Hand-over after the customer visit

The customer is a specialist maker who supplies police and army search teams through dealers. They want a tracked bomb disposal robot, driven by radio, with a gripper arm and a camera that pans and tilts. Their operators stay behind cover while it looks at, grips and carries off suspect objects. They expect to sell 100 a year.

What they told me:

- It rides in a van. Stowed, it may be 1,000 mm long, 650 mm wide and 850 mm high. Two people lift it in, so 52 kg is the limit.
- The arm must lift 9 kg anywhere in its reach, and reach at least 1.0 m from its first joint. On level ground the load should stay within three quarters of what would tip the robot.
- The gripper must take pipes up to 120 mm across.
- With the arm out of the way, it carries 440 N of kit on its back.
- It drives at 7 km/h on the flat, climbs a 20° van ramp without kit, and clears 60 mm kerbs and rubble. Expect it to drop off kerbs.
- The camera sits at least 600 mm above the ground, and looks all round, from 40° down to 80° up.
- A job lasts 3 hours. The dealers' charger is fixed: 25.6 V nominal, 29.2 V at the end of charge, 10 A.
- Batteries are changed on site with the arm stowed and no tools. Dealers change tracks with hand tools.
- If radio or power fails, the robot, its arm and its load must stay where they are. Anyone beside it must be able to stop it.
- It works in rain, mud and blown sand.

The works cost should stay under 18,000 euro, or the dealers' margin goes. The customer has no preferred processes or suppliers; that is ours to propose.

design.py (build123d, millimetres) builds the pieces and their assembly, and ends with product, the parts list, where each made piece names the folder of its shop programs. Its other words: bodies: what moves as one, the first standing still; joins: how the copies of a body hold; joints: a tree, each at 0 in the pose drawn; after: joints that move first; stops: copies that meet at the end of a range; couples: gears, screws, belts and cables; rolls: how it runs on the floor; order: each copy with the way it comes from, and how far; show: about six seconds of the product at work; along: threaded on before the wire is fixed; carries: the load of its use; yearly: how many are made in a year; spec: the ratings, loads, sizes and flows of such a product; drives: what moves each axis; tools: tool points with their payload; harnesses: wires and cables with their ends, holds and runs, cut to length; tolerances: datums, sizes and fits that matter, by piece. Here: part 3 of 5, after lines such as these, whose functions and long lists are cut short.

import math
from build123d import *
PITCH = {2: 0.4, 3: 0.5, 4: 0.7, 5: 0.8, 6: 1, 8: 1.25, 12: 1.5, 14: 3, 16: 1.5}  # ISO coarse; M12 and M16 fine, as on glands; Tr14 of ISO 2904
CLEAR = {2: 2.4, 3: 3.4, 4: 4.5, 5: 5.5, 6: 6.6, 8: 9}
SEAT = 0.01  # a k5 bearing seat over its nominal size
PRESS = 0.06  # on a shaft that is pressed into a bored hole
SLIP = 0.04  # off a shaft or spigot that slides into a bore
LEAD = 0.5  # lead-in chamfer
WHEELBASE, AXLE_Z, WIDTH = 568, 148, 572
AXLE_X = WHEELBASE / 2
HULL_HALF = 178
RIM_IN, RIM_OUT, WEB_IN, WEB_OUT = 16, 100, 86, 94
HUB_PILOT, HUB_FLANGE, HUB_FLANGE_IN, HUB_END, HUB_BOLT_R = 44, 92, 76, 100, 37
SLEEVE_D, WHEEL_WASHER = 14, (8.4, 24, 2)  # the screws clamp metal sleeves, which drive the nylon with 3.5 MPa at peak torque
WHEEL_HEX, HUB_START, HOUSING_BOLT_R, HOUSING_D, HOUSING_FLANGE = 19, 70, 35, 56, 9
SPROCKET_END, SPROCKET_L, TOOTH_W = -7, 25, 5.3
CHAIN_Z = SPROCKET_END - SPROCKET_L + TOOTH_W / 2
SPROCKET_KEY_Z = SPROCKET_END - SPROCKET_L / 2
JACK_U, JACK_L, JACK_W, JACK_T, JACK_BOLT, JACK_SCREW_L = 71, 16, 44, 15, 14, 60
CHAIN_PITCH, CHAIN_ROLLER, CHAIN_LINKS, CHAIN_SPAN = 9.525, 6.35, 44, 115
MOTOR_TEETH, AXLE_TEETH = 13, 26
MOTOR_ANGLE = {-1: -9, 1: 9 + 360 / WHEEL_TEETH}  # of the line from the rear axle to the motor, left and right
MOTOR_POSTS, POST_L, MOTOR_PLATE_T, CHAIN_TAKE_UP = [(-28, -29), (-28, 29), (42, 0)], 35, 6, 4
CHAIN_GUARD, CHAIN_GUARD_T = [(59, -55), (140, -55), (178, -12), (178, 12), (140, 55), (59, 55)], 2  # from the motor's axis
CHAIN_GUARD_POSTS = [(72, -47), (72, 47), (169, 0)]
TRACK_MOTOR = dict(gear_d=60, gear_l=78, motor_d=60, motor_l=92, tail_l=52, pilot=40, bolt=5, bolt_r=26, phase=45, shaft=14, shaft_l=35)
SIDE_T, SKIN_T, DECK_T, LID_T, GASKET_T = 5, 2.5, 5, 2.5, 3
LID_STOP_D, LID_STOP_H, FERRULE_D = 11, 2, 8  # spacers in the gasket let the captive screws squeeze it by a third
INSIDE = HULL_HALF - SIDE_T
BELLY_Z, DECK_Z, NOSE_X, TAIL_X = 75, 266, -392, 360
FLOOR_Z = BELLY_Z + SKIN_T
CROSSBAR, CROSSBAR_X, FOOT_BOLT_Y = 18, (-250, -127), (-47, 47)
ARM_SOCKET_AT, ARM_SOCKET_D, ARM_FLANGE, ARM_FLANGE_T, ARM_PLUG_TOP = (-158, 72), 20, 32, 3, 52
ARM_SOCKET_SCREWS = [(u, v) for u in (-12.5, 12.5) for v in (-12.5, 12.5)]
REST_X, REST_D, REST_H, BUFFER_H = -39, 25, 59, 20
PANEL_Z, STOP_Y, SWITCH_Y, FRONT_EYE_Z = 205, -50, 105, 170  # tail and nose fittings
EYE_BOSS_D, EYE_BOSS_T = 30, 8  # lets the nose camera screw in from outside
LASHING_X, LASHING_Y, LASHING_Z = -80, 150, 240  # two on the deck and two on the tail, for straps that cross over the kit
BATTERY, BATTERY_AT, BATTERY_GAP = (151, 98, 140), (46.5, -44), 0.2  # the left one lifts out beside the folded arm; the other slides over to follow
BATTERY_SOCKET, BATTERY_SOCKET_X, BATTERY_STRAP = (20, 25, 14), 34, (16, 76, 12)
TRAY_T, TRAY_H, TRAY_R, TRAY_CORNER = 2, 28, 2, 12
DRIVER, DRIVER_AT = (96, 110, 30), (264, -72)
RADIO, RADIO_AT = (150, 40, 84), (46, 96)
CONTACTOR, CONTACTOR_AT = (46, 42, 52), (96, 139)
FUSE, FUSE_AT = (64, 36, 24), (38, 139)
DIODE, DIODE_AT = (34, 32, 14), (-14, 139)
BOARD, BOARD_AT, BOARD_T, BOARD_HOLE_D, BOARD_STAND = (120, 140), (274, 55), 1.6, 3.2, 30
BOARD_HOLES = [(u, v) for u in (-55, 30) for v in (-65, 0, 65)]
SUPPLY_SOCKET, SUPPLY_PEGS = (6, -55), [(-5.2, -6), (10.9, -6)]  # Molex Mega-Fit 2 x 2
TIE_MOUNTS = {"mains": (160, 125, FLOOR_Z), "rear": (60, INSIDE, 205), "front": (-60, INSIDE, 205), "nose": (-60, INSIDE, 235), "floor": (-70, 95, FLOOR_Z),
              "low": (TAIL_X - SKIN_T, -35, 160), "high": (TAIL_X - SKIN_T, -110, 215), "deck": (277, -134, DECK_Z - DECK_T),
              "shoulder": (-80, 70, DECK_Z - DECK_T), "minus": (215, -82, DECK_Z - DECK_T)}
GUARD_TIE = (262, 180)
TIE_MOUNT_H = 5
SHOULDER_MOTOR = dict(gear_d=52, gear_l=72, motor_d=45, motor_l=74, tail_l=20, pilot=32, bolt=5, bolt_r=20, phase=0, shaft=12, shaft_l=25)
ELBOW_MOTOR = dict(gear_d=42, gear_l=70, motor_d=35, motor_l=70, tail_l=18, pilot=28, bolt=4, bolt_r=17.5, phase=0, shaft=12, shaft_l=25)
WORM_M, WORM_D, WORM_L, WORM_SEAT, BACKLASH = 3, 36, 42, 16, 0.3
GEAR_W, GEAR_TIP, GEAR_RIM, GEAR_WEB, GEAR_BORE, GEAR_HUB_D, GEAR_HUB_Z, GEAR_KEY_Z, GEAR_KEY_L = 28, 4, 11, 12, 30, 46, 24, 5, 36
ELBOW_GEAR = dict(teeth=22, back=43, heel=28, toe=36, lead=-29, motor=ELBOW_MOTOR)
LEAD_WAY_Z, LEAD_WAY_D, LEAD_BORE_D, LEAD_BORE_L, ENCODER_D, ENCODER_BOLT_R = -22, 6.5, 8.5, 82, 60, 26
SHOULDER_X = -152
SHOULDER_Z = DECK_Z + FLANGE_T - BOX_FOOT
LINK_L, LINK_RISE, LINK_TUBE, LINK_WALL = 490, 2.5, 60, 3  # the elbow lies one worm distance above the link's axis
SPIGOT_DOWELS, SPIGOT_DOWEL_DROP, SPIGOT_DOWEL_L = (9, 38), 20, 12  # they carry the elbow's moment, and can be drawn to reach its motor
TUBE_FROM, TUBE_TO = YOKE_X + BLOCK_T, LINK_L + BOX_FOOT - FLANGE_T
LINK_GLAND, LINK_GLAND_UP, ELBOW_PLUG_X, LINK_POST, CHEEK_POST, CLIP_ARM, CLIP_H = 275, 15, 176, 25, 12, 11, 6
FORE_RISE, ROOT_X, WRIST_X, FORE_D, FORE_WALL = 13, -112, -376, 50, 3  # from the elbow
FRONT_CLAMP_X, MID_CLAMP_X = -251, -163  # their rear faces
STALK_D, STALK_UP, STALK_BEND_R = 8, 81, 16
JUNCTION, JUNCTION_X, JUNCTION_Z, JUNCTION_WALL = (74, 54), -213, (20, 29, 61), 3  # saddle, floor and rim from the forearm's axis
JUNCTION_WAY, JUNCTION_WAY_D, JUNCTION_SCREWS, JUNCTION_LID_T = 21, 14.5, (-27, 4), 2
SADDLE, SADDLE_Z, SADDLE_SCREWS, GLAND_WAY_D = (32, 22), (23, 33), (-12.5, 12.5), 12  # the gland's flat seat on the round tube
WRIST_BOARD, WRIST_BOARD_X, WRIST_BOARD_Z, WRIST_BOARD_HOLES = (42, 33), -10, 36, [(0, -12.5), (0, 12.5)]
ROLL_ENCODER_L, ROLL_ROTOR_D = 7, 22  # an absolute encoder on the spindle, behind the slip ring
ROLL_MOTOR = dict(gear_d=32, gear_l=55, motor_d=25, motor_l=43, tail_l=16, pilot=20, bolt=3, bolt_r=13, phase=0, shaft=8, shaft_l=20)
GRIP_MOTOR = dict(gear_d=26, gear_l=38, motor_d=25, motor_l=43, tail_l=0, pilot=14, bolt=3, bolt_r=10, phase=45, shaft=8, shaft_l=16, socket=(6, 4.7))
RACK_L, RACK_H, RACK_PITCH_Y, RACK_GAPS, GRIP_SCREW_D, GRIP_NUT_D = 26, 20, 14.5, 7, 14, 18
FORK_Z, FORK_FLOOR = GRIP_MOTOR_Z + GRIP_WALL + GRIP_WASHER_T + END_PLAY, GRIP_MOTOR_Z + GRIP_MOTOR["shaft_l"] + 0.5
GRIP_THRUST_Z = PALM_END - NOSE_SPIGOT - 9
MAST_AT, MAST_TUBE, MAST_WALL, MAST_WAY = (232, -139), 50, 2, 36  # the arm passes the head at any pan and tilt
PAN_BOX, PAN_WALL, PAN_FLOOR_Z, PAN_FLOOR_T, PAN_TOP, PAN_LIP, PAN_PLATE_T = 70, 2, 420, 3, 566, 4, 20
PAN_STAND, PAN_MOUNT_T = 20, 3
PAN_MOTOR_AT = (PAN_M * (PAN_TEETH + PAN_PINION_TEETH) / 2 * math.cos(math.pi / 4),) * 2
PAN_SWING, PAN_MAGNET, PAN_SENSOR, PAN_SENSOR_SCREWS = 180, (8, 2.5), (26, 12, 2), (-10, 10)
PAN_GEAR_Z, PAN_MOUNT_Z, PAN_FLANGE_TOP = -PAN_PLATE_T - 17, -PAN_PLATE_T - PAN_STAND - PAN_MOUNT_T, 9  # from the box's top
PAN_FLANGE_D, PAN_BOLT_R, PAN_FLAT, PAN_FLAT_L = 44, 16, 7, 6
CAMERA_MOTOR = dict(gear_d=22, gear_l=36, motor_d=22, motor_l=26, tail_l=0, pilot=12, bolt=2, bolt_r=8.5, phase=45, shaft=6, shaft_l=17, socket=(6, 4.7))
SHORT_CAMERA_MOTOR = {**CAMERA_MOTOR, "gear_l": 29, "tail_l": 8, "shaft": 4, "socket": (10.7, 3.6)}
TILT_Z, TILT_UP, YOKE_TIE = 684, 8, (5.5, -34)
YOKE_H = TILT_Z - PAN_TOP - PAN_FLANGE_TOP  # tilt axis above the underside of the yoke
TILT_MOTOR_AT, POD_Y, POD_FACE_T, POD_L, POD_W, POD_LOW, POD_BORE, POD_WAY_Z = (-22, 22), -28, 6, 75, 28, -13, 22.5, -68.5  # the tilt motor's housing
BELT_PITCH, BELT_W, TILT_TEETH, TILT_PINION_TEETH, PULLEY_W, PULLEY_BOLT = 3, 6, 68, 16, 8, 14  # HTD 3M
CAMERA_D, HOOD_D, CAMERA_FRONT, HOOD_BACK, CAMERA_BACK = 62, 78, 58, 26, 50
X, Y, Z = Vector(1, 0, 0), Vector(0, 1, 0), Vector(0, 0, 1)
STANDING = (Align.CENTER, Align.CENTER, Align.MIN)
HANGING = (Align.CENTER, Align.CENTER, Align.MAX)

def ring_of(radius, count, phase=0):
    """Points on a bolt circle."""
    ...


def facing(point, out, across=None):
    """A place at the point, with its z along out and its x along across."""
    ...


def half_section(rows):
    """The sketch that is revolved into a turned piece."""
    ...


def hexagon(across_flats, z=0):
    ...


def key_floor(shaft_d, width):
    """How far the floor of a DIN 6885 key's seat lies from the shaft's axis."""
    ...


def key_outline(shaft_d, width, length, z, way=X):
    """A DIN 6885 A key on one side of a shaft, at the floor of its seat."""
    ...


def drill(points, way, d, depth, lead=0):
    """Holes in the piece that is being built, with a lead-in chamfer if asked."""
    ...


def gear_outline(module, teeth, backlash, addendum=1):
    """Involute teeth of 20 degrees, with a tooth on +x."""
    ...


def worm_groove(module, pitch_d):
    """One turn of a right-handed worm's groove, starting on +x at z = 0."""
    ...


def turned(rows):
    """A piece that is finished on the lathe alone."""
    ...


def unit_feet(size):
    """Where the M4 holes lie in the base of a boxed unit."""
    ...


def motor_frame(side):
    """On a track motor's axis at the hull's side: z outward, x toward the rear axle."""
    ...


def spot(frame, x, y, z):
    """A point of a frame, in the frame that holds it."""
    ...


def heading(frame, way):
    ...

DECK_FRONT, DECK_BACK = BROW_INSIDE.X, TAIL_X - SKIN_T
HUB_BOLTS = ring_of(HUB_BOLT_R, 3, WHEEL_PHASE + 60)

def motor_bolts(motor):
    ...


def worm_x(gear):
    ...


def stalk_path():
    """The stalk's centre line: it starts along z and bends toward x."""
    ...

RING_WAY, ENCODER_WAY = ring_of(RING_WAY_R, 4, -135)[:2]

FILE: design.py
# ================================================================ circuit boards
def bare_board(size, holes):
    with BuildPart() as board:
        Box(*size, BOARD_T, align=STANDING)
        drill([(u, v, 0) for u, v in holes], Z, BOARD_HOLE_D, BOARD_T)
    return board.part


def make_control_board():
    with BuildPart() as board:
        add(bare_board(BOARD, BOARD_HOLES))
        drill([Vector(SUPPLY_SOCKET) + Vector(peg) for peg in SUPPLY_PEGS], Z, 3, BOARD_T)
    return board.part


def make_wrist_board():
    return bare_board(WRIST_BOARD, WRIST_BOARD_HOLES)


# ================================================================ bought parts, drawn simply to their sizes
HEADS = {  # diameter, height and key of a screw's head
    "ISO4762": {2: (3.8, 2, 1.5), 3: (5.5, 3, 2.5), 4: (7, 4, 3), 5: (8.5, 5, 4), 6: (10, 6, 5), 8: (13, 8, 6)},
    "ISO7380": {3: (5.7, 1.65, 2), 4: (7.6, 2.2, 2.5), 5: (9.5, 2.75, 3), 6: (10.5, 3.3, 4), 8: (14, 4.4, 5)},
    "ISO4017": {5: (9.2, 3.5, 8)},
    "ISO4026": {3: (0, 0, 1.5), 4: (0, 0, 2), 5: (0, 0, 2.5)},
}
WASHERS = {3: (3.2, 7, 0.5), 4: (4.3, 9, 0.8), 5: (5.3, 10, 1), 6: (6.4, 12, 1.6)}  # bore, outside, thickness


def make_screw(standard, d, length):
    head_d, head_h, key = HEADS[standard][d]
    with BuildPart() as screw:
        Cylinder(d / 2, length, align=HANGING)
        chamfer(screw.edges().sort_by(Axis.Z)[0], 0.1 * d)
        if standard == "ISO4762":
            Cylinder(head_d / 2, head_h, align=STANDING)
            chamfer(screw.edges().sort_by(Axis.Z)[-1], 0.1 * d)
        if standard == "ISO7380":
            with BuildSketch(Plane.XZ):
                with BuildLine():
                    Polyline((0.7 * key, head_h), (0, head_h), (0, 0), (head_d / 2, 0), (head_d / 2, 0.15 * head_h))
                    RadiusArc((0.7 * key, head_h), (head_d / 2, 0.15 * head_h), 0.7 * head_d)
                make_face()
            revolve(axis=Axis.Z)
        if standard == "ISO4017":
            extrude(hexagon(key), head_h)
        else:
            extrude(hexagon(key, head_h), -0.55 * (head_h or 0.8 * d), mode=Mode.SUBTRACT)
    return screw.part


def make_ring(bore, outside, width):
    """A washer, bush, spacer or bearing ring."""
    with BuildPart() as ring:
        Cylinder(outside / 2, width, align=STANDING)
        drill([(0, 0, 0)], Z, bore, width)
    return ring.part


def make_flanged_ring(bore, outside, width, flange_d):
    with BuildPart() as ring:
        Cylinder(outside / 2, width, align=STANDING)
        Cylinder(flange_d / 2, 1, align=STANDING)
        drill([(0, 0, 0)], Z, bore, width)
    return ring.part


def make_nut(d, across_flats, height):
    with BuildPart() as nut:
        extrude(hexagon(across_flats), height)
        drill([(0, 0, 0)], Z, d, height)
    return nut.part


def make_pin(d, length):
    return turned([(0, 0), (d, 0, 0.1 * d), (d, length, 0.1 * d), (0, length)])


def make_wheel_sleeve():
    bore, length = WHEEL_WASHER[0], WEB_OUT - WEB_IN
    return turned([(bore, 0), (SLEEVE_D + PRESS, 0, 0.3), (SLEEVE_D + PRESS, length, 0.3), (bore, length)])


def make_key(width, length):
    with BuildPart() as key:
        with BuildSketch():
            SlotOverall(length, width)
        extrude(amount=min(width, 7))
    return key.part


def knurled(rows, d):
    """A turned screw with flutes in its head of that diameter."""
    with BuildPart() as screw:
        revolve(half_section(rows), Axis.Z)
        with PolarLocations(d / 2 + 0.3, 18):
            Cylinder(0.7, d, align=STANDING, mode=Mode.SUBTRACT)
    return screw.part


def make_thumb_screw():
    return knurled([(0, -16), (6, -16, 0.6), (6, 0), (12, 0), (12, 10), (24, 10, LEAD), (24, 15, LEAD), (0, 15)], 24)


def make_lid_screw():
    """Screw, knob and ferrule are drawn as one"""
    return knurled([(0, -10), (4, -10, 0.4), (4, -LID_T), (FERRULE_D, -LID_T), (FERRULE_D, 0), (11, 0), (11, 2), (13, 2), (13, 9, 1), (0, 9)], 13)


def make_pull_dowel():
    return turned([(0, 0), (6, 0, 0.6), (6, SPIGOT_DOWEL_L, 0.3), (4, SPIGOT_DOWEL_L), (4, SPIGOT_DOWEL_L - 6), (0, SPIGOT_DOWEL_L - 7)])


def make_worm():
    groove, half, tip_d = worm_groove(WORM_M, WORM_D), WORM_L / 2, WORM_D + 2 * WORM_M
    with BuildPart() as worm:
        revolve(half_section([(WORM_SEAT, -half, LEAD), (tip_d, -half, 3), (tip_d, half, 3), (WORM_SEAT, half, LEAD)]), Axis.Z)
        for turn in range(-3, 3):
            add(groove.moved(Pos(0, 0, turn * math.pi * WORM_M)), mode=Mode.SUBTRACT)
        Box(WORM_SEAT / 2 + 2.3, 5, WORM_L, align=(Align.MIN, Align.CENTER, Align.CENTER), mode=Mode.SUBTRACT)  # DIN 6885 keyway
    return worm.part


def make_worm_wheel(teeth):
    """A tooth stands on +x. Throat and gaps are hobbed to wrap the worm, and are drawn as plain arcs that clear it"""
    pitch_r, half = WORM_M * teeth / 2, GEAR_W / 2
    hob = Axis((pitch_r + WORM_D, 0, 0), Y)
    with BuildSketch() as gaps:
        Circle(pitch_r + 1.1 * WORM_M)
        add(gear_outline(WORM_M, teeth, BACKLASH, 1.2), rotation=180 / teeth, mode=Mode.SUBTRACT)
    gap = Solid.revolve(gaps.faces().sort_by(Axis.X)[-1].rotate(hob, -30), 60, hob).rotate(Axis.X, -math.degrees(math.atan(WORM_M / WORM_D)))
    with BuildPart() as wheel:
        Cylinder(pitch_r + GEAR_TIP, GEAR_W)
        Torus(pitch_r + WORM_D, WORM_D - WORM_M, mode=Mode.SUBTRACT)
        with PolarLocations(0, teeth, 180 / teeth):
            add(gap, mode=Mode.SUBTRACT)
        for side in (-1, 1):
            drill([(0, 0, side * GEAR_WEB / 2)], Z * side, 2 * (pitch_r - GEAR_RIM), half)
        with Locations((0, 0, -half)):
            Cylinder(GEAR_HUB_D / 2, half + GEAR_HUB_Z, align=STANDING)
            Box(GEAR_BORE + 6.6, 8, half + GEAR_HUB_Z, align=STANDING, mode=Mode.SUBTRACT)  # two DIN 6885 keyways
        drill([(0, 0, -half)], Z, GEAR_BORE, half + GEAR_HUB_Z, LEAD)
    return wheel.part


def make_standoff(d, across_flats, length, stud):
    with BuildPart() as standoff:
        extrude(hexagon(across_flats), length)
        drill([(0, 0, length)], -Z, d, 10)
        if stud:
            Cylinder(d / 2, stud, align=HANGING)
        else:
            drill([(0, 0, 0)], Z, d, 10)
    return standoff.part


RIVET_HEAD = 1


def make_rivet_nut():
    """As set, with its neck folded behind the wall."""
    return turned([(5, -9.8), (6.9, -9.8, 0.4), (6.9, -4.3), (9.4, -4.3), (9.4, -LINK_WALL), (7, -LINK_WALL), (7, 0), (10, 0), (10, RIVET_HEAD),
                   (5.6, RIVET_HEAD), (5.6, -4), (5, -4)])


def make_grommet(hole, bore, panel):
    lip = hole + 3
    return turned([(bore, -panel - 1.5), (lip, -panel - 1.5, -1), (lip, -panel), (hole, -panel), (hole, 0), (lip, 0), (lip, 1.5, -1), (bore, 1.5)])


def make_thrust_race(bore, outside):
    """The housing washer of a thrust ball bearing 9 high, with its balls."""
    with BuildPart() as race:
        add(make_ring(bore + 1, outside, 2.6))
        with Locations((0, 0, 4.2)):
            with PolarLocations((bore + outside) / 4, 10):
                Sphere(2.2)
    return race.part


def make_closed_needle():
    return turned([(0, 0), (16, 0, 0.4), (16, 10, 0.4), (12.02, 10), (12.02, 0.8), (0, 0.8)])


def make_seal(d, outside, width):
    lip = d + 0.45 * (outside - d)
    return turned([(lip, 0), (outside, 0, 0.3), (outside, width, 0.3), (outside - 2, width), (outside - 2, 0.35 * width),
                   (lip + 0.6, 0.35 * width), (lip, 0.9 * width), (d, 0.7 * width), (d, 0.6 * width)])


def make_v_ring():
    """Its 40 mm bore is stretched onto the pan shaft's flange, and drawn a little into it; the face that it wipes bends its lip up."""
    d, bore = PAN_FLANGE_D, PAN_FLANGE_D - 1
    return turned([(bore, 2.6), (d + 9, 0), (d + 10, 0), (d + 10, 0.5), (d + 4, 2.6), (d + 10, 2.8), (d + 10, 7, 0.5), (bore, 7)])


def make_pan_sensor():
    with BuildPart() as sensor:
        with BuildSketch():
            RectangleRounded(*PAN_SENSOR[:2], 2)
        extrude(amount=PAN_SENSOR[2])
        drill([(u, 0, 0) for u in PAN_SENSOR_SCREWS], Z, CLEAR[2], PAN_SENSOR[2])
    return sensor.part


def make_pan_magnet():
    d, height = PAN_MAGNET
    return turned([(0, 0), (d, 0, 0.2), (d, height, 0.2), (0, height)])


def make_o_ring():
    with BuildPart() as ring:
        Torus(7.4, 0.75)
    return ring.part


def make_circlip():
    """DIN 472 47 x 1.75, sprung into its groove."""
    with BuildPart() as clip:
        with BuildSketch():
            Circle(24.75)
            with Locations((1, 0)):
                Circle(21.4, mode=Mode.SUBTRACT)
            with Locations((20.6, -7), (20.6, 7)):
                Circle(2.8)
                Circle(1.25, mode=Mode.SUBTRACT)
            with Locations((24, 0)):
                Rectangle(12, 9, mode=Mode.SUBTRACT)
        extrude(amount=1.75)
    return clip.part


def make_blanking_plug():
    return turned([(0, 0), (POD_BORE - 3, 0), (POD_BORE - 3, -3), (POD_BORE + 0.7, -3, LEAD), (POD_BORE + 0.7, 0), (25, 0), (25, 1.5, -1), (0, 1.5)])


def make_encoder_stator():
    with BuildPart() as stator:
        add(make_ring(39, ENCODER_D, 10))
        screws = [(0, s * ENCODER_BOLT_R, 10) for s in (-1, 1)]
        drill(screws, -Z, CLEAR[3], 10)
        drill(screws, -Z, 6.2, 6)
    return stator.part


def make_roll_encoder_stator():
    """The slip ring's leads pass through the notch in its rim."""
    with BuildPart() as stator:
        add(make_ring(ROLL_ROTOR_D + 0.4, 35 - SLIP, ROLL_ENCODER_L))
        drill([Vector(RING_WAY) * 0.9], Z, 9, ROLL_ENCODER_L)
    return stator.part


def make_motor(motor):
    """A gear motor's case: gearhead, motor and the cover of encoder and brake, under its mounting face."""
    with BuildPart() as case:
        Cylinder((motor["pilot"] - SLIP) / 2, 2, align=STANDING)
        Cylinder(motor["gear_d"] / 2, motor["gear_l"], align=HANGING)
        chamfer(case.edges().sort_by(Axis.Z)[0], 0.4)
        with Locations((0, 0, -motor["gear_l"])):
            Cylinder(motor["motor_d"] / 2, motor["motor_l"], align=HANGING)
        if motor["tail_l"]:
            with Locations((0, 0, -motor["gear_l"] - motor["motor_l"])):
                Cylinder(motor["motor_d"] / 2 - 1, motor["tail_l"], align=HANGING)
        chamfer(case.edges().sort_by(Axis.Z)[0], 1)
        drill([(0, 0, 2)], -Z, motor["shaft"] + 0.1, 10)
        drill([(x, y, 0) for x, y in motor_bolts(motor)], -Z, motor["bolt"], 2.5 * motor["bolt"])
        if "socket" in motor:
            with Locations((0, 0, -motor_length(motor))):
                Box(*motor["socket"], 5, align=STANDING, mode=Mode.SUBTRACT)
    return case.part


def motor_length(motor):
    return motor["gear_l"] + motor["motor_l"] + motor["tail_l"]


def make_motor_shaft(motor, key=0, pin_at=0, pin_d=3):
    """A gear motor's output, with a key, a cross hole or else a flat."""
    d, length = motor["shaft"], motor["shaft_l"]
    with BuildPart() as shaft:
        revolve(half_section([(0, -8), (d - SEAT, -8), (d - SEAT, length, 0.4), (0, length)]), Axis.Z)
        if key:
            extrude(key_outline(d, key, 14, length - 9), key)
        elif pin_at:
            drill([(-d, 0, pin_at)], X, pin_d, 2 * d)
        else:
            with Locations((d / 2, 0, length)):
                Box(1, d, length - 6.5, align=HANGING, mode=Mode.SUBTRACT)
    return shaft.part


def pitch_radius(teeth):
    return CHAIN_PITCH / 2 / math.sin(math.pi / teeth)


SPROCKET_SCREW_Z = 10

def make_sprocket(teeth, bore, hub, key):
    r, half = pitch_radius(teeth), TOOTH_W / 2
    with BuildPart() as sprocket:
        revolve(half_section([(bore, -half, LEAD), (2 * r + 4, -half, 1), (2 * r + 4, half, 1), (hub, half),
                              (hub, SPROCKET_L - half, LEAD), (bore, SPROCKET_L - half, LEAD)]), Axis.Z)
        with BuildSketch():
            with PolarLocations(r, teeth):
                Circle(0.51 * CHAIN_ROLLER)
                Polygon((-1.2, -2.9), (3, -4.7), (3, 4.7), (-1.2, 2.9), align=None)
        extrude(amount=half, both=True, mode=Mode.SUBTRACT)
        Box(bore / 2 + key / 2 - 0.2, key, 3 * SPROCKET_L, align=(Align.MIN, Align.CENTER, Align.CENTER), mode=Mode.SUBTRACT)
        drill([(0, 0, SPROCKET_SCREW_Z)], Y, 5, hub)
    return sprocket.part


def chain_pins():
    """The chain's pins, anticlockwise, with the motor's sprocket at the origin and the axle's on +x."""
    small, large = pitch_radius(MOTOR_TEETH), pitch_radius(AXLE_TEETH)
    wrap = 90 + math.degrees(math.asin((large - small) / CHAIN_SPAN))  # half the angle on the large sprocket
    on_large, on_small = AXLE_TEETH * wrap / 180, MOTOR_TEETH * (1 - wrap / 180)
    run, pins = (CHAIN_LINKS - on_large - on_small) / 2, []
    for k in range(CHAIN_LINKS):
        s = (k + (wrap + MOTOR_ANGLE[-1]) * AXLE_TEETH / 360) % CHAIN_LINKS
        angle = -wrap + 360 * (min(s, on_large) / AXLE_TEETH + min(max(s - on_large - run, 0), on_small) / MOTOR_TEETH)
        share = min(max(s - on_large, 0), run, CHAIN_LINKS - s) / run  # 0 on the large sprocket, 1 on the small one
        pins.append(X * CHAIN_SPAN * (1 - share) + X.rotate(Axis.Z, angle) * (large + share * (small - large)))
    return pins


def make_chain():
    """Inner and outer plates are drawn as one"""
    pins = chain_pins()
    with BuildPart() as chain:
        with BuildSketch(Plane.XY.offset(2.9), Plane.XY.offset(-5.4)):
            with Locations(pins):
                Circle(4.1)
            with Locations([facing((p + q) / 2, Z, q - p) for p, q in zip(pins, pins[1:] + pins[:1])]):
                Rectangle(CHAIN_PITCH - 1, 6)
        extrude(amount=2.5)
        with Locations(pins):
            Cylinder(CHAIN_ROLLER / 2, 5.8)
    return chain.part


def pulley_d(teeth):
    return BELT_PITCH * teeth / math.pi - 0.76


def pulley_rim(teeth):
    with BuildPart() as rim:
        Cylinder(pulley_d(teeth) / 2 + 1.2, PULLEY_W, align=STANDING)
        with BuildSketch(Plane.XY.offset(0.7)):
            Circle(pulley_d(teeth))
            Circle(pulley_d(teeth) / 2, mode=Mode.SUBTRACT)
            with PolarLocations(pulley_d(teeth) / 2 - 0.25, teeth):
                Circle(0.95)
        extrude(amount=PULLEY_W - 1.4, mode=Mode.SUBTRACT)
    return rim.part


def make_tilt_pulley():
    with BuildPart() as pulley:
        add(pulley_rim(TILT_TEETH))
        screws = [(s * PULLEY_BOLT, 0, PULLEY_W) for s in (-1, 1)]
        drill([(0, 0, 0)], Z, 8.05, PULLEY_W)
        drill(screws, -Z, CLEAR[3], PULLEY_W)
        drill(screws, -Z, 6.2, 3.5)
    return pulley.part


def make_motor_pulley():
    with BuildPart() as pulley:
        add(pulley_rim(TILT_PINION_TEETH))
        Cylinder(6, 5, align=HANGING)
        drill([(0, 0, PULLEY_W)], -Z, 4, 2 * PULLEY_W)
        drill([(0, 0, -2.4)], X, 3, 7)
    return pulley.part


TILT_SPAN = math.hypot(TILT_MOTOR_AT[0], YOKE_H - TILT_MOTOR_AT[1])


def make_tilt_belt():
    """Its teeth are left out"""
    small, large = pulley_d(TILT_PINION_TEETH) / 2, pulley_d(TILT_TEETH) / 2
    out = Y.rotate(Axis.Z, math.degrees(math.asin((large - small) / TILT_SPAN)))
    with BuildPart() as belt:
        for back, mode in ((1.2, Mode.ADD), (0, Mode.SUBTRACT)):
            a, b = out * (small + back), X * TILT_SPAN + out * (large + back)
            with BuildSketch():
                with BuildLine():
                    ThreePointArc(a, (-small - back, 0), (a.X, -a.Y))
                    Line((a.X, -a.Y), (b.X, -b.Y))
                    ThreePointArc((b.X, -b.Y), (TILT_SPAN + large + back, 0), b)
                    Line(b, a)
                make_face()
            extrude(amount=BELT_W / 2, both=True, mode=mode)
    return belt.part


POLE_H = 4


def make_battery():
    """With a lifting strap across its top, and a socket that opens toward +x."""
    width, span, rise = BATTERY_STRAP
    with BuildPart() as battery:
        Box(*BATTERY, align=STANDING)
        fillet(battery.edges(), 2.5)
        with BuildSketch(Plane.YZ):
            with Locations((0, BATTERY[2])):
                SlotOverall(span, 2 * rise)
                SlotOverall(span - 3, 2 * rise - 3, mode=Mode.SUBTRACT)
        extrude(amount=width / 2, both=True)
        with Locations((BATTERY_SOCKET_X, 0, BATTERY[2] + BATTERY_SOCKET[2] / 2)):
            Box(*BATTERY_SOCKET, align=(Align.MAX, Align.CENTER, Align.CENTER))
            Box(SOCKET_H, 19, 7.6, align=(Align.MAX, Align.CENTER, Align.CENTER), mode=Mode.SUBTRACT)  # takes the nose of an XT90 plug
    return battery.part


SOCKET_H = 8
DRIVER_SOCKETS = {"left power": (-32, 30, 22, 11), "right power": (-32, -12, 22, 11), "left sense": (-2, 30, 16, 10),
                  "right sense": (-2, -12, 16, 10), "bus": (-16, 47, 10, 10)}
DRIVER_STUDS = {"plus": (34, 42), "minus": (34, 18)}
RADIO_SOCKETS = {"link": (55, 0, 22, 10), "camera": (-5, 0, 10, 10), "video": (-45, 0, 9, 9), "data": (-25, 0, 9, 9)}
CONTACTOR_SOCKETS, CONTACTOR_STUDS = {"coil": (-12, 0, 10, 8)}, {"in": (10, 10), "out": (10, -10)}
FUSE_STUDS = {"in": (0, -9), "out": (20, 8), "charge": (-20, 8)}
DIODE_STUDS = {"anode": (0, 8), "cathode": (0, -8)}


def make_unit(size, sockets, studs):
    """A boxed unit with sockets and M5 terminal studs on top, and M4 holes underneath."""
    with BuildPart() as unit:
        Box(*size, align=STANDING)
        fillet(unit.edges().filter_by(Axis.Z), 4)
        chamfer(unit.edges().group_by(Axis.Z)[-1], 1.5)
        for u, v, length, width in sockets.values():
            with Locations((u, v, size[2])):
                Box(length, width, SOCKET_H, align=STANDING)
                Box(length - 2, width - 2, SOCKET_H, align=STANDING, mode=Mode.SUBTRACT)
        for u, v in studs.values():
            with Locations((u, v, size[2])):
                Cylinder(6, POLE_H, align=STANDING)
                Cylinder(2.5, POLE_H + 8, align=STANDING)
        drill([(u, v, 0) for u, v in unit_feet(size)], Z, 4, 10)
    return unit.part


def make_aerial(d, height):
    return turned([(0, -14), (6.3, -14), (6.3, -8), (16, -8, 1), (16, 0), (d, 0), (d, 12, 1), (d - 2, 12), (d - 3, height, -3), (0, height)])


def make_arm_socket():
    with BuildPart() as socket:
        revolve(half_section([(0, -12), (ARM_SOCKET_D, -12, 1), (ARM_SOCKET_D, 0), (22, 0), (22, 16), (0, 16)]), Axis.Z)
        with BuildSketch():
            RectangleRounded(ARM_FLANGE, ARM_FLANGE, 3)
        extrude(amount=ARM_FLANGE_T)
        drill([(u, v, 0) for u, v in ARM_SOCKET_SCREWS], Z, CLEAR[3], ARM_FLANGE_T)
    return socket.part


def make_arm_plug():
    return turned([(0, 16), (22.1, 16), (22.1, 5), (28, 5, 1), (28, 24, 1), (22, 24), (22, 36), (11, ARM_PLUG_TOP, 1), (0, ARM_PLUG_TOP)])


def make_buffer():
    return turned([(0, -20), (8, -20, 0.8), (8, 0), (REST_D, 0), (REST_D, BUFFER_H, -4), (0, BUFFER_H)])


def make_hull_camera():
    return turned([(0, -32), (14, -32, 1), (14, -14), (16, -14), (16, 0), (24, 0), (24, 4, 1.5), (13, 4), (11, 2.5), (0, 3.2)])


def make_stop_button():
    return turned([(0, -30), (14, -30), (14, -10), (16, -10), (16, 0), (20, 0), (20, 5), (12, 5), (12, 13), (30, 13), (30, 27, -7), (0, 27)])


SWITCH_DEEP, CHARGE_DEEP = 40, 14


def make_charge_socket():
    """With its screw cap on."""
    return turned([(0, -CHARGE_DEEP), (13, -CHARGE_DEEP), (13, -10), (16, -10, LEAD), (16, 0), (21, 0), (21, 4, 1), (15, 4), (15, 13), (17, 13), (17, 20, 1), (0, 20)])


def make_hull_vent():
    """Membrane and relief valve lie under its cap, and are left out"""
    with BuildPart() as vent:
        revolve(half_section([(0, -10), (16, -10, LEAD), (16, 4), (19, 4), (19, 13, -2), (0, 13)]), Axis.Z)
        extrude(hexagon(19), 4)
        drill([(0, 0, -10)], Z, 11, 20)
        for way in (X, Y, -X, -Y):
            drill([(0, 0, 7.5)], way, 4.5, 10)
    return vent.part


def make_main_switch():
    with BuildPart() as switch:
        revolve(half_section([(0, -SWITCH_DEEP), (20, -SWITCH_DEEP), (20, -14), (22, -14), (22, 0), (32, 0), (32, 8, 2), (0, 8)]), Axis.Z)
        with BuildSketch(Plane.XY.offset(8)):
            SlotOverall(28, 8)
        extrude(amount=16)
    return switch.part


def make_p_clip(bore):
    with BuildPart() as clip:
        with BuildSketch(Plane.XZ):
            with Locations((0, CLIP_H)):
                Circle(CLIP_H - 1.2)
            Rectangle(CLIP_ARM + 6, 2, align=(Align.MIN, Align.MIN))
            with Locations((0, CLIP_H)):
                Circle(bore / 2, mode=Mode.SUBTRACT)
        extrude(amount=6, both=True)
        drill([(CLIP_ARM, 0, 0)], Z, 5.3, 2)
    return clip.part


def make_tie_mount():
    with BuildPart() as mount:
        Box(25, 25, 2, align=STANDING)
        Box(10, 10, TIE_MOUNT_H, align=STANDING)
        with Locations((0, 0, 2)):
            Box(12, 5, 1.6, align=STANDING, mode=Mode.SUBTRACT)
            Box(5, 12, 1.6, align=STANDING, mode=Mode.SUBTRACT)
    return mount.part


def make_gland():
    with BuildPart() as gland:
        revolve(half_section([(0, -7), (12, -7, LEAD), (12, 7), (15, 7), (15, 21, -4), (0, 21)]), Axis.Z)
        extrude(hexagon(15), 5)
        drill([(0, 0, -7)], Z, 7, 18)
        drill([(0, 0, -7)], Z, 4.4, 28)  # its seal, drawn tight
    return gland.part


EYE_D, EYE_L, EYE_UP = 26, 34, 5


def make_gripper_camera():
    """It looks along x; its origin is the tip of the stalk in its M8 hole."""
    with BuildPart() as camera:
        with Locations((0, 0, EYE_UP)):
            Cylinder(EYE_D / 2, EYE_L, rotation=(0, 90, 0))
        fillet(camera.edges().filter_by(GeomType.CIRCLE), 2.5)
        drill([(EYE_L / 2, 0, EYE_UP)], -X, 16, 2, 1.5)
        drill([(0, 0, 2)], -Z, STALK_D, EYE_D)
    return camera.part


CAMERA_TAIL = CAMERA_BACK + 10


def make_zoom_camera():
    with BuildPart() as camera:
        revolve(half_section([(0, -CAMERA_TAIL), (13, -CAMERA_TAIL, 2), (13, -CAMERA_BACK), (CAMERA_D, -CAMERA_BACK, -14), (CAMERA_D, HOOD_BACK - 5),
                              (HOOD_D, HOOD_BACK, -4), (HOOD_D, CAMERA_FRONT, -2), (HOOD_D - 8, CAMERA_FRONT), (HOOD_D - 10, CAMERA_FRONT - 7),
                              (36, CAMERA_FRONT - 7), (36, CAMERA_FRONT - 3), (30, CAMERA_FRONT - 3), (28, CAMERA_FRONT - 7), (0, CAMERA_FRONT - 5)]), Axis.Z)
        with Locations([(x, y, CAMERA_FRONT - 7) for x, y in ring_of(26, 12)]):  # infrared lamps
            Cylinder(3, 2, align=STANDING)
    return camera.part


# ================================================================ list of pieces
AL, AL_SHEET, STAINLESS, BRONZE = "aluminium 6061-T6", "aluminium 5052-H32", "stainless steel 303", "phosphor bronze"
BLACK, ANODISED, PLASTIC = "#242426 paint", "black anodised", "#2a2a2c plastic"
PIECES = {}


def made(material, finish, *names):
    for name in names:
        PIECES[name] = {"folder": name.lower().replace(" ", "_"), "material": material, "finish": finish}


def bought(name, what, material, finish, grams, *threads, **more):
    PIECES[name] = {"bought": what, "material": material, "finish": finish, "grams": grams, **more}
    if threads:
        PIECES[name]["threads"] = list(threads)


def thread(male, d, start, end, pitch=None):
    return {"male": male, "d": d, "pitch": pitch or PITCH[d], "from": list(start), "to": list(end)}


def gear_motor(name, what, motor, grams, shaft_grams):
    holes = [thread(False, motor["bolt"], (x, y, 0), (x, y, -2.5 * motor["bolt"])) for x, y in motor_bolts(motor)]
    bought(name, what, "steel", "dark grey paint", grams, *holes)
    bought(name + " shaft", what, "steel", "steel", shaft_grams)


def boxed_unit(name, what, size, finish, grams):
    bought(name, what, "aluminium", finish, grams, *[thread(False, 4, (u, v, 0), (u, v, 10)) for u, v in unit_feet(size)])


made(AL_SHEET, BLACK, "Belly", "Left side", "Right side", "Deck", "Lid", "Battery tray")
made(AL, BLACK, "Crossbar", "Lashing eye", "Camera boss", "Rest post", "Mast foot", "Mast gusset", "Mast tube", "Pan floor", "Pan box")
made(AL_SHEET, ANODISED, "Junction lid")
made(AL_SHEET, "aluminium", "Chain guard")
made(AL, ANODISED, "Drive hub", "Bearing housing", "Idler slide", "Jack block", "Idler hub", "Hub cap", "Shoulder housing", "Shoulder cover",
     "Elbow housing", "Elbow cover", "Shoulder foot", "Elbow adapter", "Link yoke", "Link tube", "Cable hanger", "Forearm root", "Forearm tube",
     "Front clamp", "Mid clamp", "Rail", "Junction box", "Gland saddle", "Wrist housing", "Wrist cap", "Wrist spindle", "Palm", "Palm lid", "Nose cap",
     "Finger", "Pan plate", "Pan shaft", "Yoke base", "Yoke arm", "Tilt housing", "Camera ring", "Elbow cheek", "Guard cheek")
made("aluminium 7075-T6", ANODISED, "Shoulder cheek")  # its hexagon bears 200 MPa at peak torque
made(AL, "aluminium", "Battery post", "Battery bar", "Idler spacer", "Motor plate", "Needle carrier", "Wheel spacer", "Pan mount", "Pan spacer")
made(STAINLESS, "stainless steel", "Drive shaft", "Idler axle")
made("alloy steel 42CrMo4", BLACK, "Stalk")
made("alloy steel 42CrMo4", "blackened steel", "Joint shaft")
made("steel C45", "steel", "Coupling", "Grip screw", "Pan gear")
made("case-hardening steel 16MnCr5", "steel", "Worm shaft", "Grip rack")
made("case-hardening steel 16MnCr5", "blackened steel", "Finger gear")
made(BRONZE, "bronze", "Grip nut")
made("brass C360", "brass", "Pan pinion")
made("PA6", PLASTIC, "Wheel")
made("rubber NR", "#77776f rubber", "Track")
made("rubber EPDM", "black rubber", "Jaw pad", "Tip pad")
made("foam", "black rubber", "Lid gasket", "Battery pad", "Tray pad")  # closed-cell EPDM
made("FR4", "green", "Control board", "Wrist board")

gear_motor("Track motor", "brushless planetary gear motor 60 mm, 24 V 420 W, 12:1, 325 rpm, 11.5 N m, with Hall sensors and spring brake", TRACK_MOTOR, 2450, 50)
gear_motor("Shoulder motor", "planetary gear motor 52 mm, 24 V 200 W, 81:1, 70 rpm, 20 N m, with spring brake", SHOULDER_MOTOR, 1470, 30)
gear_motor("Elbow motor", "planetary gear motor 42 mm, 24 V 100 W, 113:1, 62 rpm, 12 N m, with spring brake", ELBOW_MOTOR, 830, 30)
gear_motor("Roll motor", "planetary gear motor 32 mm, 24 V 25 W, 411:1, 18 rpm, 8 N m, with spring brake 0.03 N m", ROLL_MOTOR, 400, 10)
gear_motor("Grip motor", "planetary gear motor 26 mm, 24 V 35 W, 150:1, 52 rpm, 4 N m", GRIP_MOTOR, 205, 10)
gear_motor("Pan motor", "planetary gear motor 22 mm, 24 V 4 W, 621:1, 8.5 rpm, 1.4 N m, 2.2 N m for seconds, 6 mm shaft with cross hole", CAMERA_MOTOR, 118, 5)
gear_motor("Tilt motor", "planetary gear motor 22 mm, 24 V 4 W, 157:1, 34 rpm, 0.4 N m, with encoder", SHORT_CAMERA_MOTOR, 110, 3)
boxed_unit("Track driver", "two-channel brushless motor driver 24 V, 2 x 20 A (40 A peak), RS-485, with brake outputs", DRIVER, "aluminium", 420)
boxed_unit("Radio", "data and video radio 2.4 GHz, 12 V 8 W, with four video inputs", RADIO, "olive paint", 520)
boxed_unit("Contactor", "sealed DC contactor 60 A, coil 24 V 3 W", CONTACTOR, "grey plastic", 180)
boxed_unit("Fuse holder", "two-way bolt-down fuse holder with MIDI fuses 30 A and 15 A, 32 V", FUSE, "red plastic", 85)
boxed_unit("Charge diode", "Schottky diode module 60 V 40 A, insulated base", DIODE, PLASTIC, 30)
bought("Battery", "LiFePO4 battery 12.8 V 24 Ah, 307 Wh, with protection board, thermistor, XT90 socket and strap", "ABS", "#30507a plastic", 3000)
bought("Aerial", "video aerial 2.4 GHz in a radome, M16 stud, with lead and SMA plug", "ABS", PLASTIC, 150, thread(True, 16, (0, 0, 0), (0, 0, -8)))
bought("Stub aerial", "data aerial 2.4 GHz in a radome, M16 stud, with lead and SMA plug", "ABS", PLASTIC, 55, thread(True, 16, (0, 0, 0), (0, 0, -8)))
bought("Arm socket", "M23 connector pair, 19 poles, IP67", "brass", "dark grey paint", 55)
bought("Arm plug", "M23 connector pair, 19 poles, IP67", "brass", "dark grey paint", 70)
bought("Rest buffer", "rubber buffer 25 x 20 with M8 stud", "rubber", "black rubber", 24, thread(True, 8, (0, 0, 0), (0, 0, -20)))
bought("Hull camera", "flush colour camera 12 V 1 W, M16 x 1, IP67", "aluminium", PLASTIC, 25, thread(True, 16, (0, 0, 0), (0, 0, -14), 1))
bought("Stop button", "emergency stop button 16 mm, 30 mm head, twist release, NC 3 A", "PA6", "red plastic", 16, thread(True, 16, (0, 0, 0), (0, 0, -10), 1))
bought("Main switch", "rotary battery switch 22 mm, 50 A 32 V, IP67", "PA6", PLASTIC, 50, thread(True, 22, (0, 0, 0), (0, 0, -14), 1))
bought("Charge socket", "M12 power panel socket, 63 V 16 A, IP67, with leads and cap", "brass", "nickel", 28, thread(True, 16, (0, 0, 0), (0, 0, -10)))
bought("Hull vent", "enclosure vent M16 x 1.5, IP67, ePTFE membrane 0.6 l/min at 1 kPa, with relief valve 5 kPa", "PA6", PLASTIC, 6,
       thread(True, 16, (0, 0, 0), (0, 0, -10)))
bought("Panel nut M16x1.5", "hex lock nut M16x1.5, 19 across flats, 2.8 high", "brass", "nickel", 3, thread(False, 16, (0, 0, 0), (0, 0, 2.8)))
bought("Panel nut M16", "panel nut M16 x 1", "brass", "nickel", 4, thread(False, 16, (0, 0, 0), (0, 0, 4), 1))
bought("Panel nut M22", "panel nut M22 x 1", "brass", "nickel", 7, thread(False, 22, (0, 0, 0), (0, 0, 4), 1))
bought("Gripper camera", "bullet colour camera 26 mm, 12 V 1 W, IP67", "aluminium", BLACK, 40, thread(False, STALK_D, (0, 0, -8), (0, 0, 2)))
bought("Zoom camera", "26x zoom camera with infrared lamps, 12 V 6 W, M8 socket, IP67", "aluminium", BLACK, 420)
bought("P-clip", "moulded loop clamp for a 4.5 to 5.5 mm bundle, M5", "PA6", PLASTIC, 2)
bought("Wide P-clip", "moulded loop clamp for a 6 to 7 mm bundle, M5", "PA6", PLASTIC, 2)
bought("Tie mount", "self-adhesive cable tie mount 25 x 25", "PA6", PLASTIC, 2)
bought("Gland", "cable gland M12 x 1.5, cable 3 to 7 mm, IP68, with an O-ring in its shoulder", "PA6", PLASTIC, 4, thread(True, 12, (0, 0, 0), (0, 0, -7)))
bought("Yoke grommet", "rubber grommet for an 8 mm hole, 8 x 5, 1.5 mm panel", "rubber", "black rubber", 0.4)
bought("Eye grommet", "rubber grommet for a 5 mm hole, bore 3, 3 mm panel", "rubber", "black rubber", 0.2)
bought("Junction bush", "flanged cable bush 12 x 14 x 9", "PA6", PLASTIC, 0.6)
bought("Rivet nut", "blind rivet nut M5, flat head, sheet 0.5-3, steel", "steel", "zinc steel", 2, thread(False, 5, (0, 0, -4), (0, 0, -9.8)), set=True)
bought("Lid spacer", "aluminium round spacer M4 x 2, plain, outside 11", "aluminium", "aluminium", 0.4)
bought("Lid screw", "captive panel screw M4, knurled, sealed, with press-in ferrule", "stainless steel", "blackened steel", 7, thread(True, 4, (0, 0, -4), (0, 0, -10)))
bought("Thumb screw", "knurled thumb screw DIN 464 M6 x 16", "steel", "zinc steel", 28, thread(True, 6, (0, 0, 0), (0, 0, -16)))
bought("Blanking plug", "sealing plug for a 22.5 mm bore", "rubber", "black rubber", 1.2)
bought("Motor post", "hexagon standoff M5 x 35, male and female, 10 across", "steel", "zinc steel", 22,
       thread(True, 5, (0, 0, 0), (0, 0, -SIDE_T)), thread(False, 5, (0, 0, POST_L), (0, 0, POST_L - 10)))
bought("Long clip post", "hexagon standoff M5 x 25, male and female", "steel", "blackened steel", 10,
       thread(True, 5, (0, 0, 0), (0, 0, -10)), thread(False, 5, (0, 0, LINK_POST), (0, 0, LINK_POST - 10)))
bought("Short clip post", "hexagon standoff M5 x 12, male and female", "steel", "blackened steel", 5,
       thread(True, 5, (0, 0, 0), (0, 0, -7)), thread(False, 5, (0, 0, CHEEK_POST), (0, 0, CHEEK_POST - 10)))
bought("Pan post", "hexagon standoff M3 x 20, male and female", "brass", "brass", 4,
       thread(True, 3, (0, 0, 0), (0, 0, -6)), thread(False, 3, (0, 0, PAN_STAND), (0, 0, PAN_STAND - 10)))
bought("Board post", "hexagon standoff M3 x 30, female", "brass", "brass", 6,
       thread(False, 3, (0, 0, 0), (0, 0, 10)), thread(False, 3, (0, 0, BOARD_STAND), (0, 0, BOARD_STAND - 10)))
bought("Motor sprocket", "sprocket 06B-1, 13 teeth, bore 14, keyway 5", "steel C45", "steel", 110, thread(False, 5, (0, 14, SPROCKET_SCREW_Z), (0, 7, SPROCKET_SCREW_Z)))
bought("Axle sprocket", "sprocket 06B-1, 26 teeth, bore 20, keyway 6, hub turned to 36", "steel C45", "steel", 295,
       thread(False, 5, (0, 18, SPROCKET_SCREW_Z), (0, 10, SPROCKET_SCREW_Z)))
bought("Chain", "roller chain 06B-1, simplex, 44 pitches", "steel", "grey steel", 172)
bought("Tilt pulley", "timing pulley HTD 3M, 68 teeth, bore 8, bolt-on", "aluminium", "aluminium", 66)
bought("Motor pulley", "timing pulley HTD 3M, 16 teeth, bore 4", "aluminium", "aluminium", 5, thread(False, 3, (6, 0, -2.4), (2, 0, -2.4)))
bought("Tilt belt", "timing belt HTD 3M, 6 wide, endless, 312 long", "rubber", "black rubber", 5, flexible=True)
bought("Axle key", "parallel key DIN 6885 A 6 x 6 x 16", "steel C45", "steel", 4)
bought("Coupling key", "parallel key DIN 6885 A 4 x 4 x 20", "steel C45", "steel", 2.4)
bought("Worm shim", "pack of shim rings DIN 988 18 x 25, picked in steps of 0.05, 1 thick as drawn", "steel", "steel", 1.9)
bought("Worm key", "parallel key DIN 6885 A 5 x 5 x 32", "steel C45", "steel", 6)
bought("Wheel key", "parallel key DIN 6885 A 8 x 7 x 36", "steel C45", "steel", 15)
bought("Worm", "bored worm, module 3, one start, right hand, pitch diameter 36, case-hardened, flanks ground", "steel", "steel", 263)
bought("Shoulder worm wheel", "throated worm wheel, module 3, 30 teeth, 28 wide, spun-cast CuSn12Ni", "bronze", "bronze", 1275)
bought("Elbow worm wheel", "throated worm wheel, module 3, 22 teeth, 28 wide, spun-cast CuSn12Ni", "bronze", "bronze", 740)
bought("Track cord", "endless band of rubberised aramid cord, 92 x 1.2, 1969 long", "rubberised aramid cord", "black rubber", 265, flexible=True)
bought("Pull dowel", "dowel with internal thread DIN 7979 D 6 x 12, hardened", "steel", "blackened steel", 2)
bought("Small dowel", "hardened dowel ISO 8734 3 x 10", "stainless steel", "stainless steel", 0.6)
bought("Circlip", "bore circlip DIN 472 47 x 1.75", "spring steel", "blackened steel", 7, flexible=True)
bought("Shaft washer", "large washer ISO 7094 M8, 9 x 28 x 3", "stainless steel", "stainless steel", 13)
bought("Wheel sleeve", "press-in compression limiter for M8, 8.4 x 14 x 8", "aluminium", "aluminium", 2.1)
bought("Wheel washer", "large washer ISO 7093 M8, 8.4 x 24 x 2", "steel", "blackened steel", 6.2)
bought("Finger washer", "penny washer M5, 5.3 x 20 x 1.2", "steel", "blackened steel", 3)
bought("Axle seal", "rotary shaft seal 25 x 40 x 7, type AS, nbr", "rubber", "black rubber", 12)
bought("Joint seal", "rotary shaft seal 28 x 37 x 4, nbr", "rubber", "black rubber", 5)
bought("Tilt seal", "rotary shaft seal 4 x 12 x 4, nbr", "rubber", "black rubber", 0.8)
bought("Pan seal", "V-ring seal VA-45, for shafts of 43 to 48, nbr", "rubber", "black rubber", 4.5)  # keeps rain and sand out of the post
bought("Wrist seal", "rotary shaft seal 35 x 42 x 4, nbr", "rubber", "black rubber", 4)
bought("Finger O-ring", "O-ring 13 x 1.5, nbr", "rubber", "black rubber", 0.1)
bought("Needle bearing", "drawn-cup needle roller bearing, 12 x 16 x 10", "steel", "steel", 5)
bought("Closed needle bearing", "drawn-cup needle roller bearing with closed end, 12 x 16 x 10", "steel", "blackened steel", 5)
bought("Nose bush", "wrapped bush 10 x 12 x 7, PTFE-lined", "bronze", "bronze", 2)
bought("Grip washer", "thrust washer 8.2 x 14 x 2", "bronze", "bronze", 1.8)
bought("Tilt bush", "flanged bush 8 x 10 x 9", "acetal (POM)", PLASTIC, 0.6)
bought("Jack screw", "socket head screw M6 x 60, fully threaded, 12.9", "steel", "blackened steel", 14, thread(True, 6, (0, 0, 0), (0, 0, -JACK_SCREW_L)))
bought("Cross pin", "spring pin ISO 8752 3 x 14", "spring steel", "blackened steel", 0.5)
bought("Pan pin", "spring pin ISO 8752 2 x 14", "spring steel", "blackened steel", 0.2)
bought("Pan magnet", "encoder magnet 8 x 2.5, NdFeB, magnetised across", "steel", "nickel", 0.9)
bought("Pan sensor", "absolute magnetic angle sensor 26 x 12 x 2, 12 bit, 5 V, PWM output, potted, with leads", "PBT-GF30", "blue plastic", 1.2)
for race, grams in (("stator", 22), ("rotor", 10)):
    bought(f"Encoder {race}", "hollow absolute encoder 60 x 30 x 10, 17 bit, 5 V, RS-485, potted", "PBT-GF30", "blue plastic", grams)
    bought(f"Roll encoder {race}", "hollow absolute encoder 35 x 15 x 7, 12 bit, 5 V, PWM output, with leads", "PBT-GF30", "blue plastic", 0.3 * grams)
    bought(f"Slip ring {race}", "through-bore slip ring 35 x 15 x 24, 2 x 5 A", "PBT-GF30", "grey plastic", grams + 8)
BEARINGS = {"Axle bearing": ("ball bearing 6005-2RS, 25 x 47 x 12", 78), "Joint bearing": ("ball bearing 69/28, 28 x 45 x 9", 46),
            "Wrist bearing": ("ball bearing 6807-2RS, 35 x 47 x 7", 30), "Pan bearing": ("flanged ball bearing F6802-2RS, 15 x 24 x 5", 8),
            "Worm thrust": ("axial ball bearing 12 x 26 x 9, ISO 104", 22), "Grip thrust": ("axial ball bearing 10 x 24 x 9, ISO 104", 20)}
for kind, (what, grams) in BEARINGS.items():
    bought(kind + " outer", what, "bearing steel 100Cr6", "steel", 0.6 * grams)
    bought(kind + " inner", what, "bearing steel 100Cr6", "steel", 0.4 * grams)
PIECES.update({"Cheek dowel": {"bought": "ISO2338 6x16"}, "Trunnion pin": {"bought": "ISO2338 8x26"}, "Jack nut": {"bought": "ISO4032 M6"},
               "Stalk nut": {"bought": "ISO4035 M8", "finish": "blackened steel"}})
PIECES["Link tube"]["threads"] = [thread(False, 12, *[(LINK_GLAND_UP, depth - LINK_TUBE / 2, LINK_GLAND - TUBE_FROM) for depth in (0, LINK_WALL)])]
PIECES["Gland saddle"]["threads"] = [thread(False, 12, (0, 0, SADDLE_Z[1]), (0, 0, FORE_D / 2))]
PIECES["Camera boss"]["threads"] = [thread(False, 16, (0, 0, 0), (0, 0, EYE_BOSS_T), 1)]
PIECES["Grip screw"]["threads"] = [thread(True, GRIP_SCREW_D, (0, 0, FORK_FLOOR), (0, 0, GRIP_THRUST_Z))]
PIECES["Grip nut"]["threads"] = [thread(False, GRIP_SCREW_D, (-GRIP_NUT_D / 2, 0, 0), (GRIP_NUT_D / 2, 0, 0))]

# ================================================================ where each copy stands, in the order of assembly
PLACES, BODIES, JOINS, ORDER, TIES, STOP_PINS = {}, {"hull": []}, [], [], {}, {}
SCREW_NAMES = {"Cap": "ISO4762", "Button": "ISO7380", "Set": "ISO4026", "Hex": "ISO4017"}
WASHER_NAMES = {"Plain": "ISO7089", "Sealing": "NYLON"}
# Every thread gets medium thread locker, which also seals the tapped holes in the hull. Metal faces that close the hull, the post,
# a gear case or the forearm are bedded in flange sealant, and the gear cases are greased. None of these films is drawn


def place_copy(piece, body, place):
    PLACES.setdefault(piece, []).append(place)
    name = f"{piece}-{len(PLACES[piece])}"
    BODIES.setdefault(body, []).append(name)
    return name


def coming(way, travel):
    return {"from": list(way), "travel": travel}


def put(steps, body, piece, place, way=Z, travel=120, join=None, **other):
    """One copy, which comes in along way of its own axes, unless another way in is given."""
    name = place_copy(piece, body, place)
    steps.append({"put": [name], **({} if "path" in other or "in_place" in other else coming(heading(place, way), travel)), **other})
    if join:
        JOINS.append([name, *join])
    return name


def put_unit(steps, parts, way=Z, travel=120):
    """The fixed and the turning part of a bought unit, each as (piece, body, place)."""
    names = [place_copy(*part) for part in parts]
    steps.append({"put": names, **coming(heading(parts[0][2], way), travel)})
    return names


def put_bearing(steps, kind, place, outer_body, inner_body, way=Z, outer_in=None, inner_on=None):
    lift = Pos(0, 0, 6.4 if "thrust" in kind else 0)
    rings = put_unit(steps, [(kind + " outer", outer_body, place), (kind + " inner", inner_body, place * lift)], way)
    JOINS.extend([ring, seat, "press"] for ring, seat in zip(rings, (outer_in, inner_on)) if seat)
    return rings


def put_motor(steps, kind, place, body, shaft_body, turn=0):
    return put_unit(steps, [(kind, body, place), (kind + " shaft", shaft_body, place * Rot(0, 0, turn))], -Z)


def screws(steps, body, kind, d, length, frame, points, out=Z, bright=False, washer=None, then=None):
    """Like screws at points of a frame, their heads toward out; then is the rest of their way out of the hull."""
    stack = [(f"{washer} washer M{d}", f"{WASHER_NAMES[washer]} M{d}", 0)] if washer else []
    stack.append((f"{kind} screw M{d}x{length}", f"{SCREW_NAMES[kind]} M{d}x{length}", WASHERS[d][2] if washer else 0))
    clear = heading(frame, out) * (length + 8)
    for piece, what, lift in stack:
        PIECES.setdefault(piece, {"bought": what, "finish": PLASTIC if "NYLON" in what else "stainless steel" if bright else "blackened steel"})
        names = [place_copy(piece, body, frame * facing(Vector(point) + out * lift, out)) for point in points]
        steps.append({"put": names, **({"path": [list(clear), *then]} if then else coming(clear.normalized(), length + 8))})


def screws_all_round(steps, body, d, length, frame, radius, z):
    for way in (X, Y, -X, -Y):
        screws(steps, body, "Button", d, length, frame, [way * radius + Z * z], way)


def shaft_end(steps, body, place):
    put(steps, body, "Shaft washer", place)
    screws(steps, body, "Button", 8, 20, place, [(0, 0, 3)], bright=True)


def put_key(steps, body, piece, shaft, d, width, z, way=X, **other):
    put(steps, body, piece, shaft * facing(way * key_floor(d, width) + Z * z, way, Z), **other)


def fit(steps, name, group, way=None, travel=150, **other):
    """Builds a group aside, and puts it in."""
    ORDER.append({"group": name, "steps": group})
    steps.append({"put": ["@" + name], **(coming(way, travel) if way else {}), **other})


def upright(y):
    """The place of a flat piece that is drawn as seen from the left, with its right face at y."""
    return facing((0, y, 0), -Y, X)


WORLD = Location()
SIDES = {-1: "left", 1: "right"}
LINK = Location((SHOULDER_X, 0, SHOULDER_Z), (0, -LINK_RISE, 0))
ELBOW = Pos(spot(LINK, LINK_L, 0, -worm_x(ELBOW_GEAR)))
SHOULDER_BOX = facing(LINK.position, Y, -X)
ELBOW_BOX = facing(ELBOW.position, Y, heading(LINK, Z))
WRIST = ELBOW * facing((WRIST_X, 0, FORE_RISE), -X, Z)
JUNCTION_AT = ELBOW * facing((JUNCTION_X, 0, FORE_RISE), -Y, X)
FRONT_CLAMP = ELBOW * facing((FRONT_CLAMP_X, 0, FORE_RISE), -X, Z)
EYE = FRONT_CLAMP * Pos(STALK_UP, 0, 0) * stalk_path()[1]
PAN = Pos(*MAST_AT, PAN_TOP)
YOKE = PAN * Pos(0, 0, PAN_FLANGE_TOP)
TILT = Pos(*MAST_AT, TILT_Z) * Rot(0, TILT_UP, 0) * facing((0, 0, 0), -X, Z)
PAN_MOTOR = PAN * Pos(*PAN_MOTOR_AT, PAN_MOUNT_Z)
TILT_MOTOR = YOKE * facing((TILT_MOTOR_AT[0], POD_Y, TILT_MOTOR_AT[1]), -Y, X)
BATTERIES = [Pos(*BATTERY_AT, FLOOR_Z + TRAY_T) * Pos(0, s * (BATTERY[1] + BATTERY_GAP) / 2, 0) for s in (1, -1)]
GLANDS = [LINK * facing((LINK_GLAND, LINK_TUBE / 2, LINK_GLAND_UP), Y), JUNCTION_AT * facing((JUNCTION_WAY, 0, -SADDLE_Z[1]), -Z, Y)]


def weld_hull():
    belly = put(ORDER, "hull", "Belly", upright(0), Y)
    put(ORDER, "hull", "Battery tray", Pos(*BATTERY_AT, FLOOR_Z), travel=220, join=(belly, "weld"))
    put(ORDER, "hull", "Camera boss", facing((NOSE_X + SKIN_T, 0, FRONT_EYE_Z), X), path=[[200, 0, 0], [0, 0, 150]], join=(belly, "weld"))
    left = put(ORDER, "hull", "Left side", upright(-INSIDE), join=(belly, "weld"))  # TIG, all round and watertight
    right = put(ORDER, "hull", "Right side", upright(HULL_HALF), -Z, join=(belly, "weld"))
    top = []
    deck = put(top, "hull", "Deck", Pos(0, 0, DECK_Z - DECK_T))
    for x in CROSSBAR_X:
        put(top, "hull", "Crossbar", Pos(x, 0, DECK_Z - DECK_T), -Z, join=(deck, "weld"))
    put(top, "hull", "Rest post", Pos(REST_X, 0, DECK_Z), join=(deck, "weld"))
    for side in SIDES:
        put(top, "hull", "Lashing eye", Pos(LASHING_X, 0, DECK_Z) * upright(side * LASHING_Y), Y, join=(deck, "weld"))
    fit(ORDER, "deck", top, Z)
    for side in SIDES:
        put(ORDER, "hull", "Lashing eye", facing((TAIL_X, side * LASHING_Y, LASHING_Z), Y, Z), Y, join=(belly, "weld"))
    JOINS.extend([deck, other, "weld"] for other in (left, right, belly))


def stick_tie_mounts():
    for name, (x, y, z) in TIE_MOUNTS.items():
        wall, out = ("Belly", Z) if z == FLOOR_Z else ("Belly", -X) if x == DECK_BACK else ("Right side", -Y) if y == INSIDE else ("Deck", -Z)
        TIES[name] = put(ORDER, "hull", "Tie mount", facing((x, y, z), out), path=[list(out * 60), [BATTERY_AT[0] + 40 - x, 0, 0], [0, 0, 200]], join=(f"{wall}-1", "glue"))


def put_wheel(body, hub):
    steps = []
    wheel = put(steps, body, "Wheel", hub)
    for x, y in HUB_BOLTS:
        put(steps, body, "Wheel sleeve", hub * Pos(x, y, WEB_IN), travel=20, join=(wheel, "press"))
    fit(ORDER, f"{body} wheel", steps, heading(hub, Z))
    for x, y in HUB_BOLTS:
        put(ORDER, body, "Wheel washer", hub * Pos(x, y, WEB_OUT), travel=20)
    screws(ORDER, body, "Button", 8, 20, hub, [(x, y, WEB_OUT + WHEEL_WASHER[2]) for x, y in HUB_BOLTS])

def fit_drive(side):
    name = SIDES[side]
    body, rotor, motor = f"{name} sprocket", f"{name} motor", motor_frame(side)
    axle = facing((AXLE_X, side * HULL_HALF, AXLE_Z), Y * side, X)
    turned_axle = axle * Rot(0, 0, MOTOR_ANGLE[-1] + side * MOTOR_ANGLE[side])
    spindle, cartridge, unit = [], [], []
    inward = [[0, -side * 150, 0], [0, 0, 220]]
    shaft = put(spindle, body, "Drive shaft", turned_axle)
    put_bearing(spindle, "Axle bearing", axle, "hull", body, -Z, inner_on=shaft)
    put_bearing(spindle, "Axle bearing", axle * Pos(0, 0, 46), "hull", body, inner_on=shaft)
    put_key(spindle, body, "Axle key", turned_axle, 20, 6, SPROCKET_KEY_Z)
    housing = put(cartridge, "hull", "Bearing housing", axle)
    fit(cartridge, f"{name} shaft", spindle, Y * -side)
    put(cartridge, "hull", "Circlip", axle * Pos(0, 0, -1.8), -Z)
    put(cartridge, "hull", "Axle seal", axle * facing((0, 0, 67), -Z), -Z, join=(housing, "press"))
    fit(ORDER, f"{name} axle", cartridge, Y * side)
    screws(ORDER, "hull", "Cap", 5, 14, axle, [(x, y, HOUSING_FLANGE) for x, y in ring_of(HOUSING_BOLT_R, 4, 45)])
    large = turned_axle * Pos(0, 0, CHAIN_Z)
    put(ORDER, body, "Axle sprocket", large, path=inward)
    screws(ORDER, body, "Set", 5, 8, large, [(0, 18, SPROCKET_SCREW_Z)], Y, then=[[0, 0, -side * 25], *inward])

    face = motor * Pos(0, 0, -SIDE_T - POST_L - MOTOR_PLATE_T)
    for u, v in MOTOR_POSTS + CHAIN_GUARD_POSTS:
        post = motor * facing((u, v, -SIDE_T), -Z)
        put(ORDER, "hull", "Motor post", post, path=[inward[0], [min(AXLE_X - post.position.X, 0), 0, 1], inward[1]])
    pin = min(chain_pins(), key=lambda p: p.X)
    phase = math.degrees(math.atan2(pin.Y, pin.X))
    small = motor * Location((0, 0, CHAIN_Z), (0, 0, phase))
    put(unit, "hull", "Motor plate", face)
    put_motor(unit, "Track motor", face, "hull", rotor, phase)
    screws(unit, "hull", "Button", 5, 16, face, [(x, y, MOTOR_PLATE_T) for x, y in motor_bolts(TRACK_MOTOR)])
    put(unit, rotor, "Motor sprocket", small)
    screws(unit, rotor, "Set", 5, 8, small, [(0, 15, SPROCKET_SCREW_Z)], Y)
    fit(ORDER, f"{name} drive", unit, path=[[0, -side * 40, 0], [0, 0, 200 - motor.position.Z], [-100, 0, 0], [0, 0, 220]])
    for u, v in MOTOR_POSTS:
        screws(ORDER, "hull", "Hex", 5, 16, face, [(u, v, 0)], -Z, washer="Plain", then=[[40, -side * 90, 0] if u > 0 else [-14, 0, 0], [0, 0, 220]])
    put(ORDER, "hull", "Chain", motor * Pos(0, 0, CHAIN_Z), in_place="wound")  # laid round and closed by its connecting link
    guard = motor * Pos(0, 0, -SIDE_T - POST_L - CHAIN_GUARD_T)
    past_motor = [[0, 0, 85], [-16, 0, 30]] if side > 0 else [[3, 0, 20], [0, 0, 62], [-16, 0, 0]]
    plate = put(ORDER, "hull", "Chain guard", guard, path=[[0, -side * 100, 0], *past_motor, [0, 0, 220]])
    for u, v in CHAIN_GUARD_POSTS:
        screws(ORDER, "hull", "Hex", 5, 10, guard, [(u, v, 0)], -Z, then=[[0, -side * 90, 0], [AXLE_X - spot(guard, u, v, 0).X, 0, 0], [0, 0, 220]])
    if side > 0:
        TIES["guard"] = put(ORDER, "hull", "Tie mount", facing((GUARD_TIE[0], guard.position.Y, GUARD_TIE[1]), -Y), path=inward, join=(plate, "glue"))

    put(ORDER, body, "Drive hub", turned_axle)
    shaft_end(ORDER, body, turned_axle * Pos(0, 0, HUB_END))
    put_wheel(body, turned_axle)
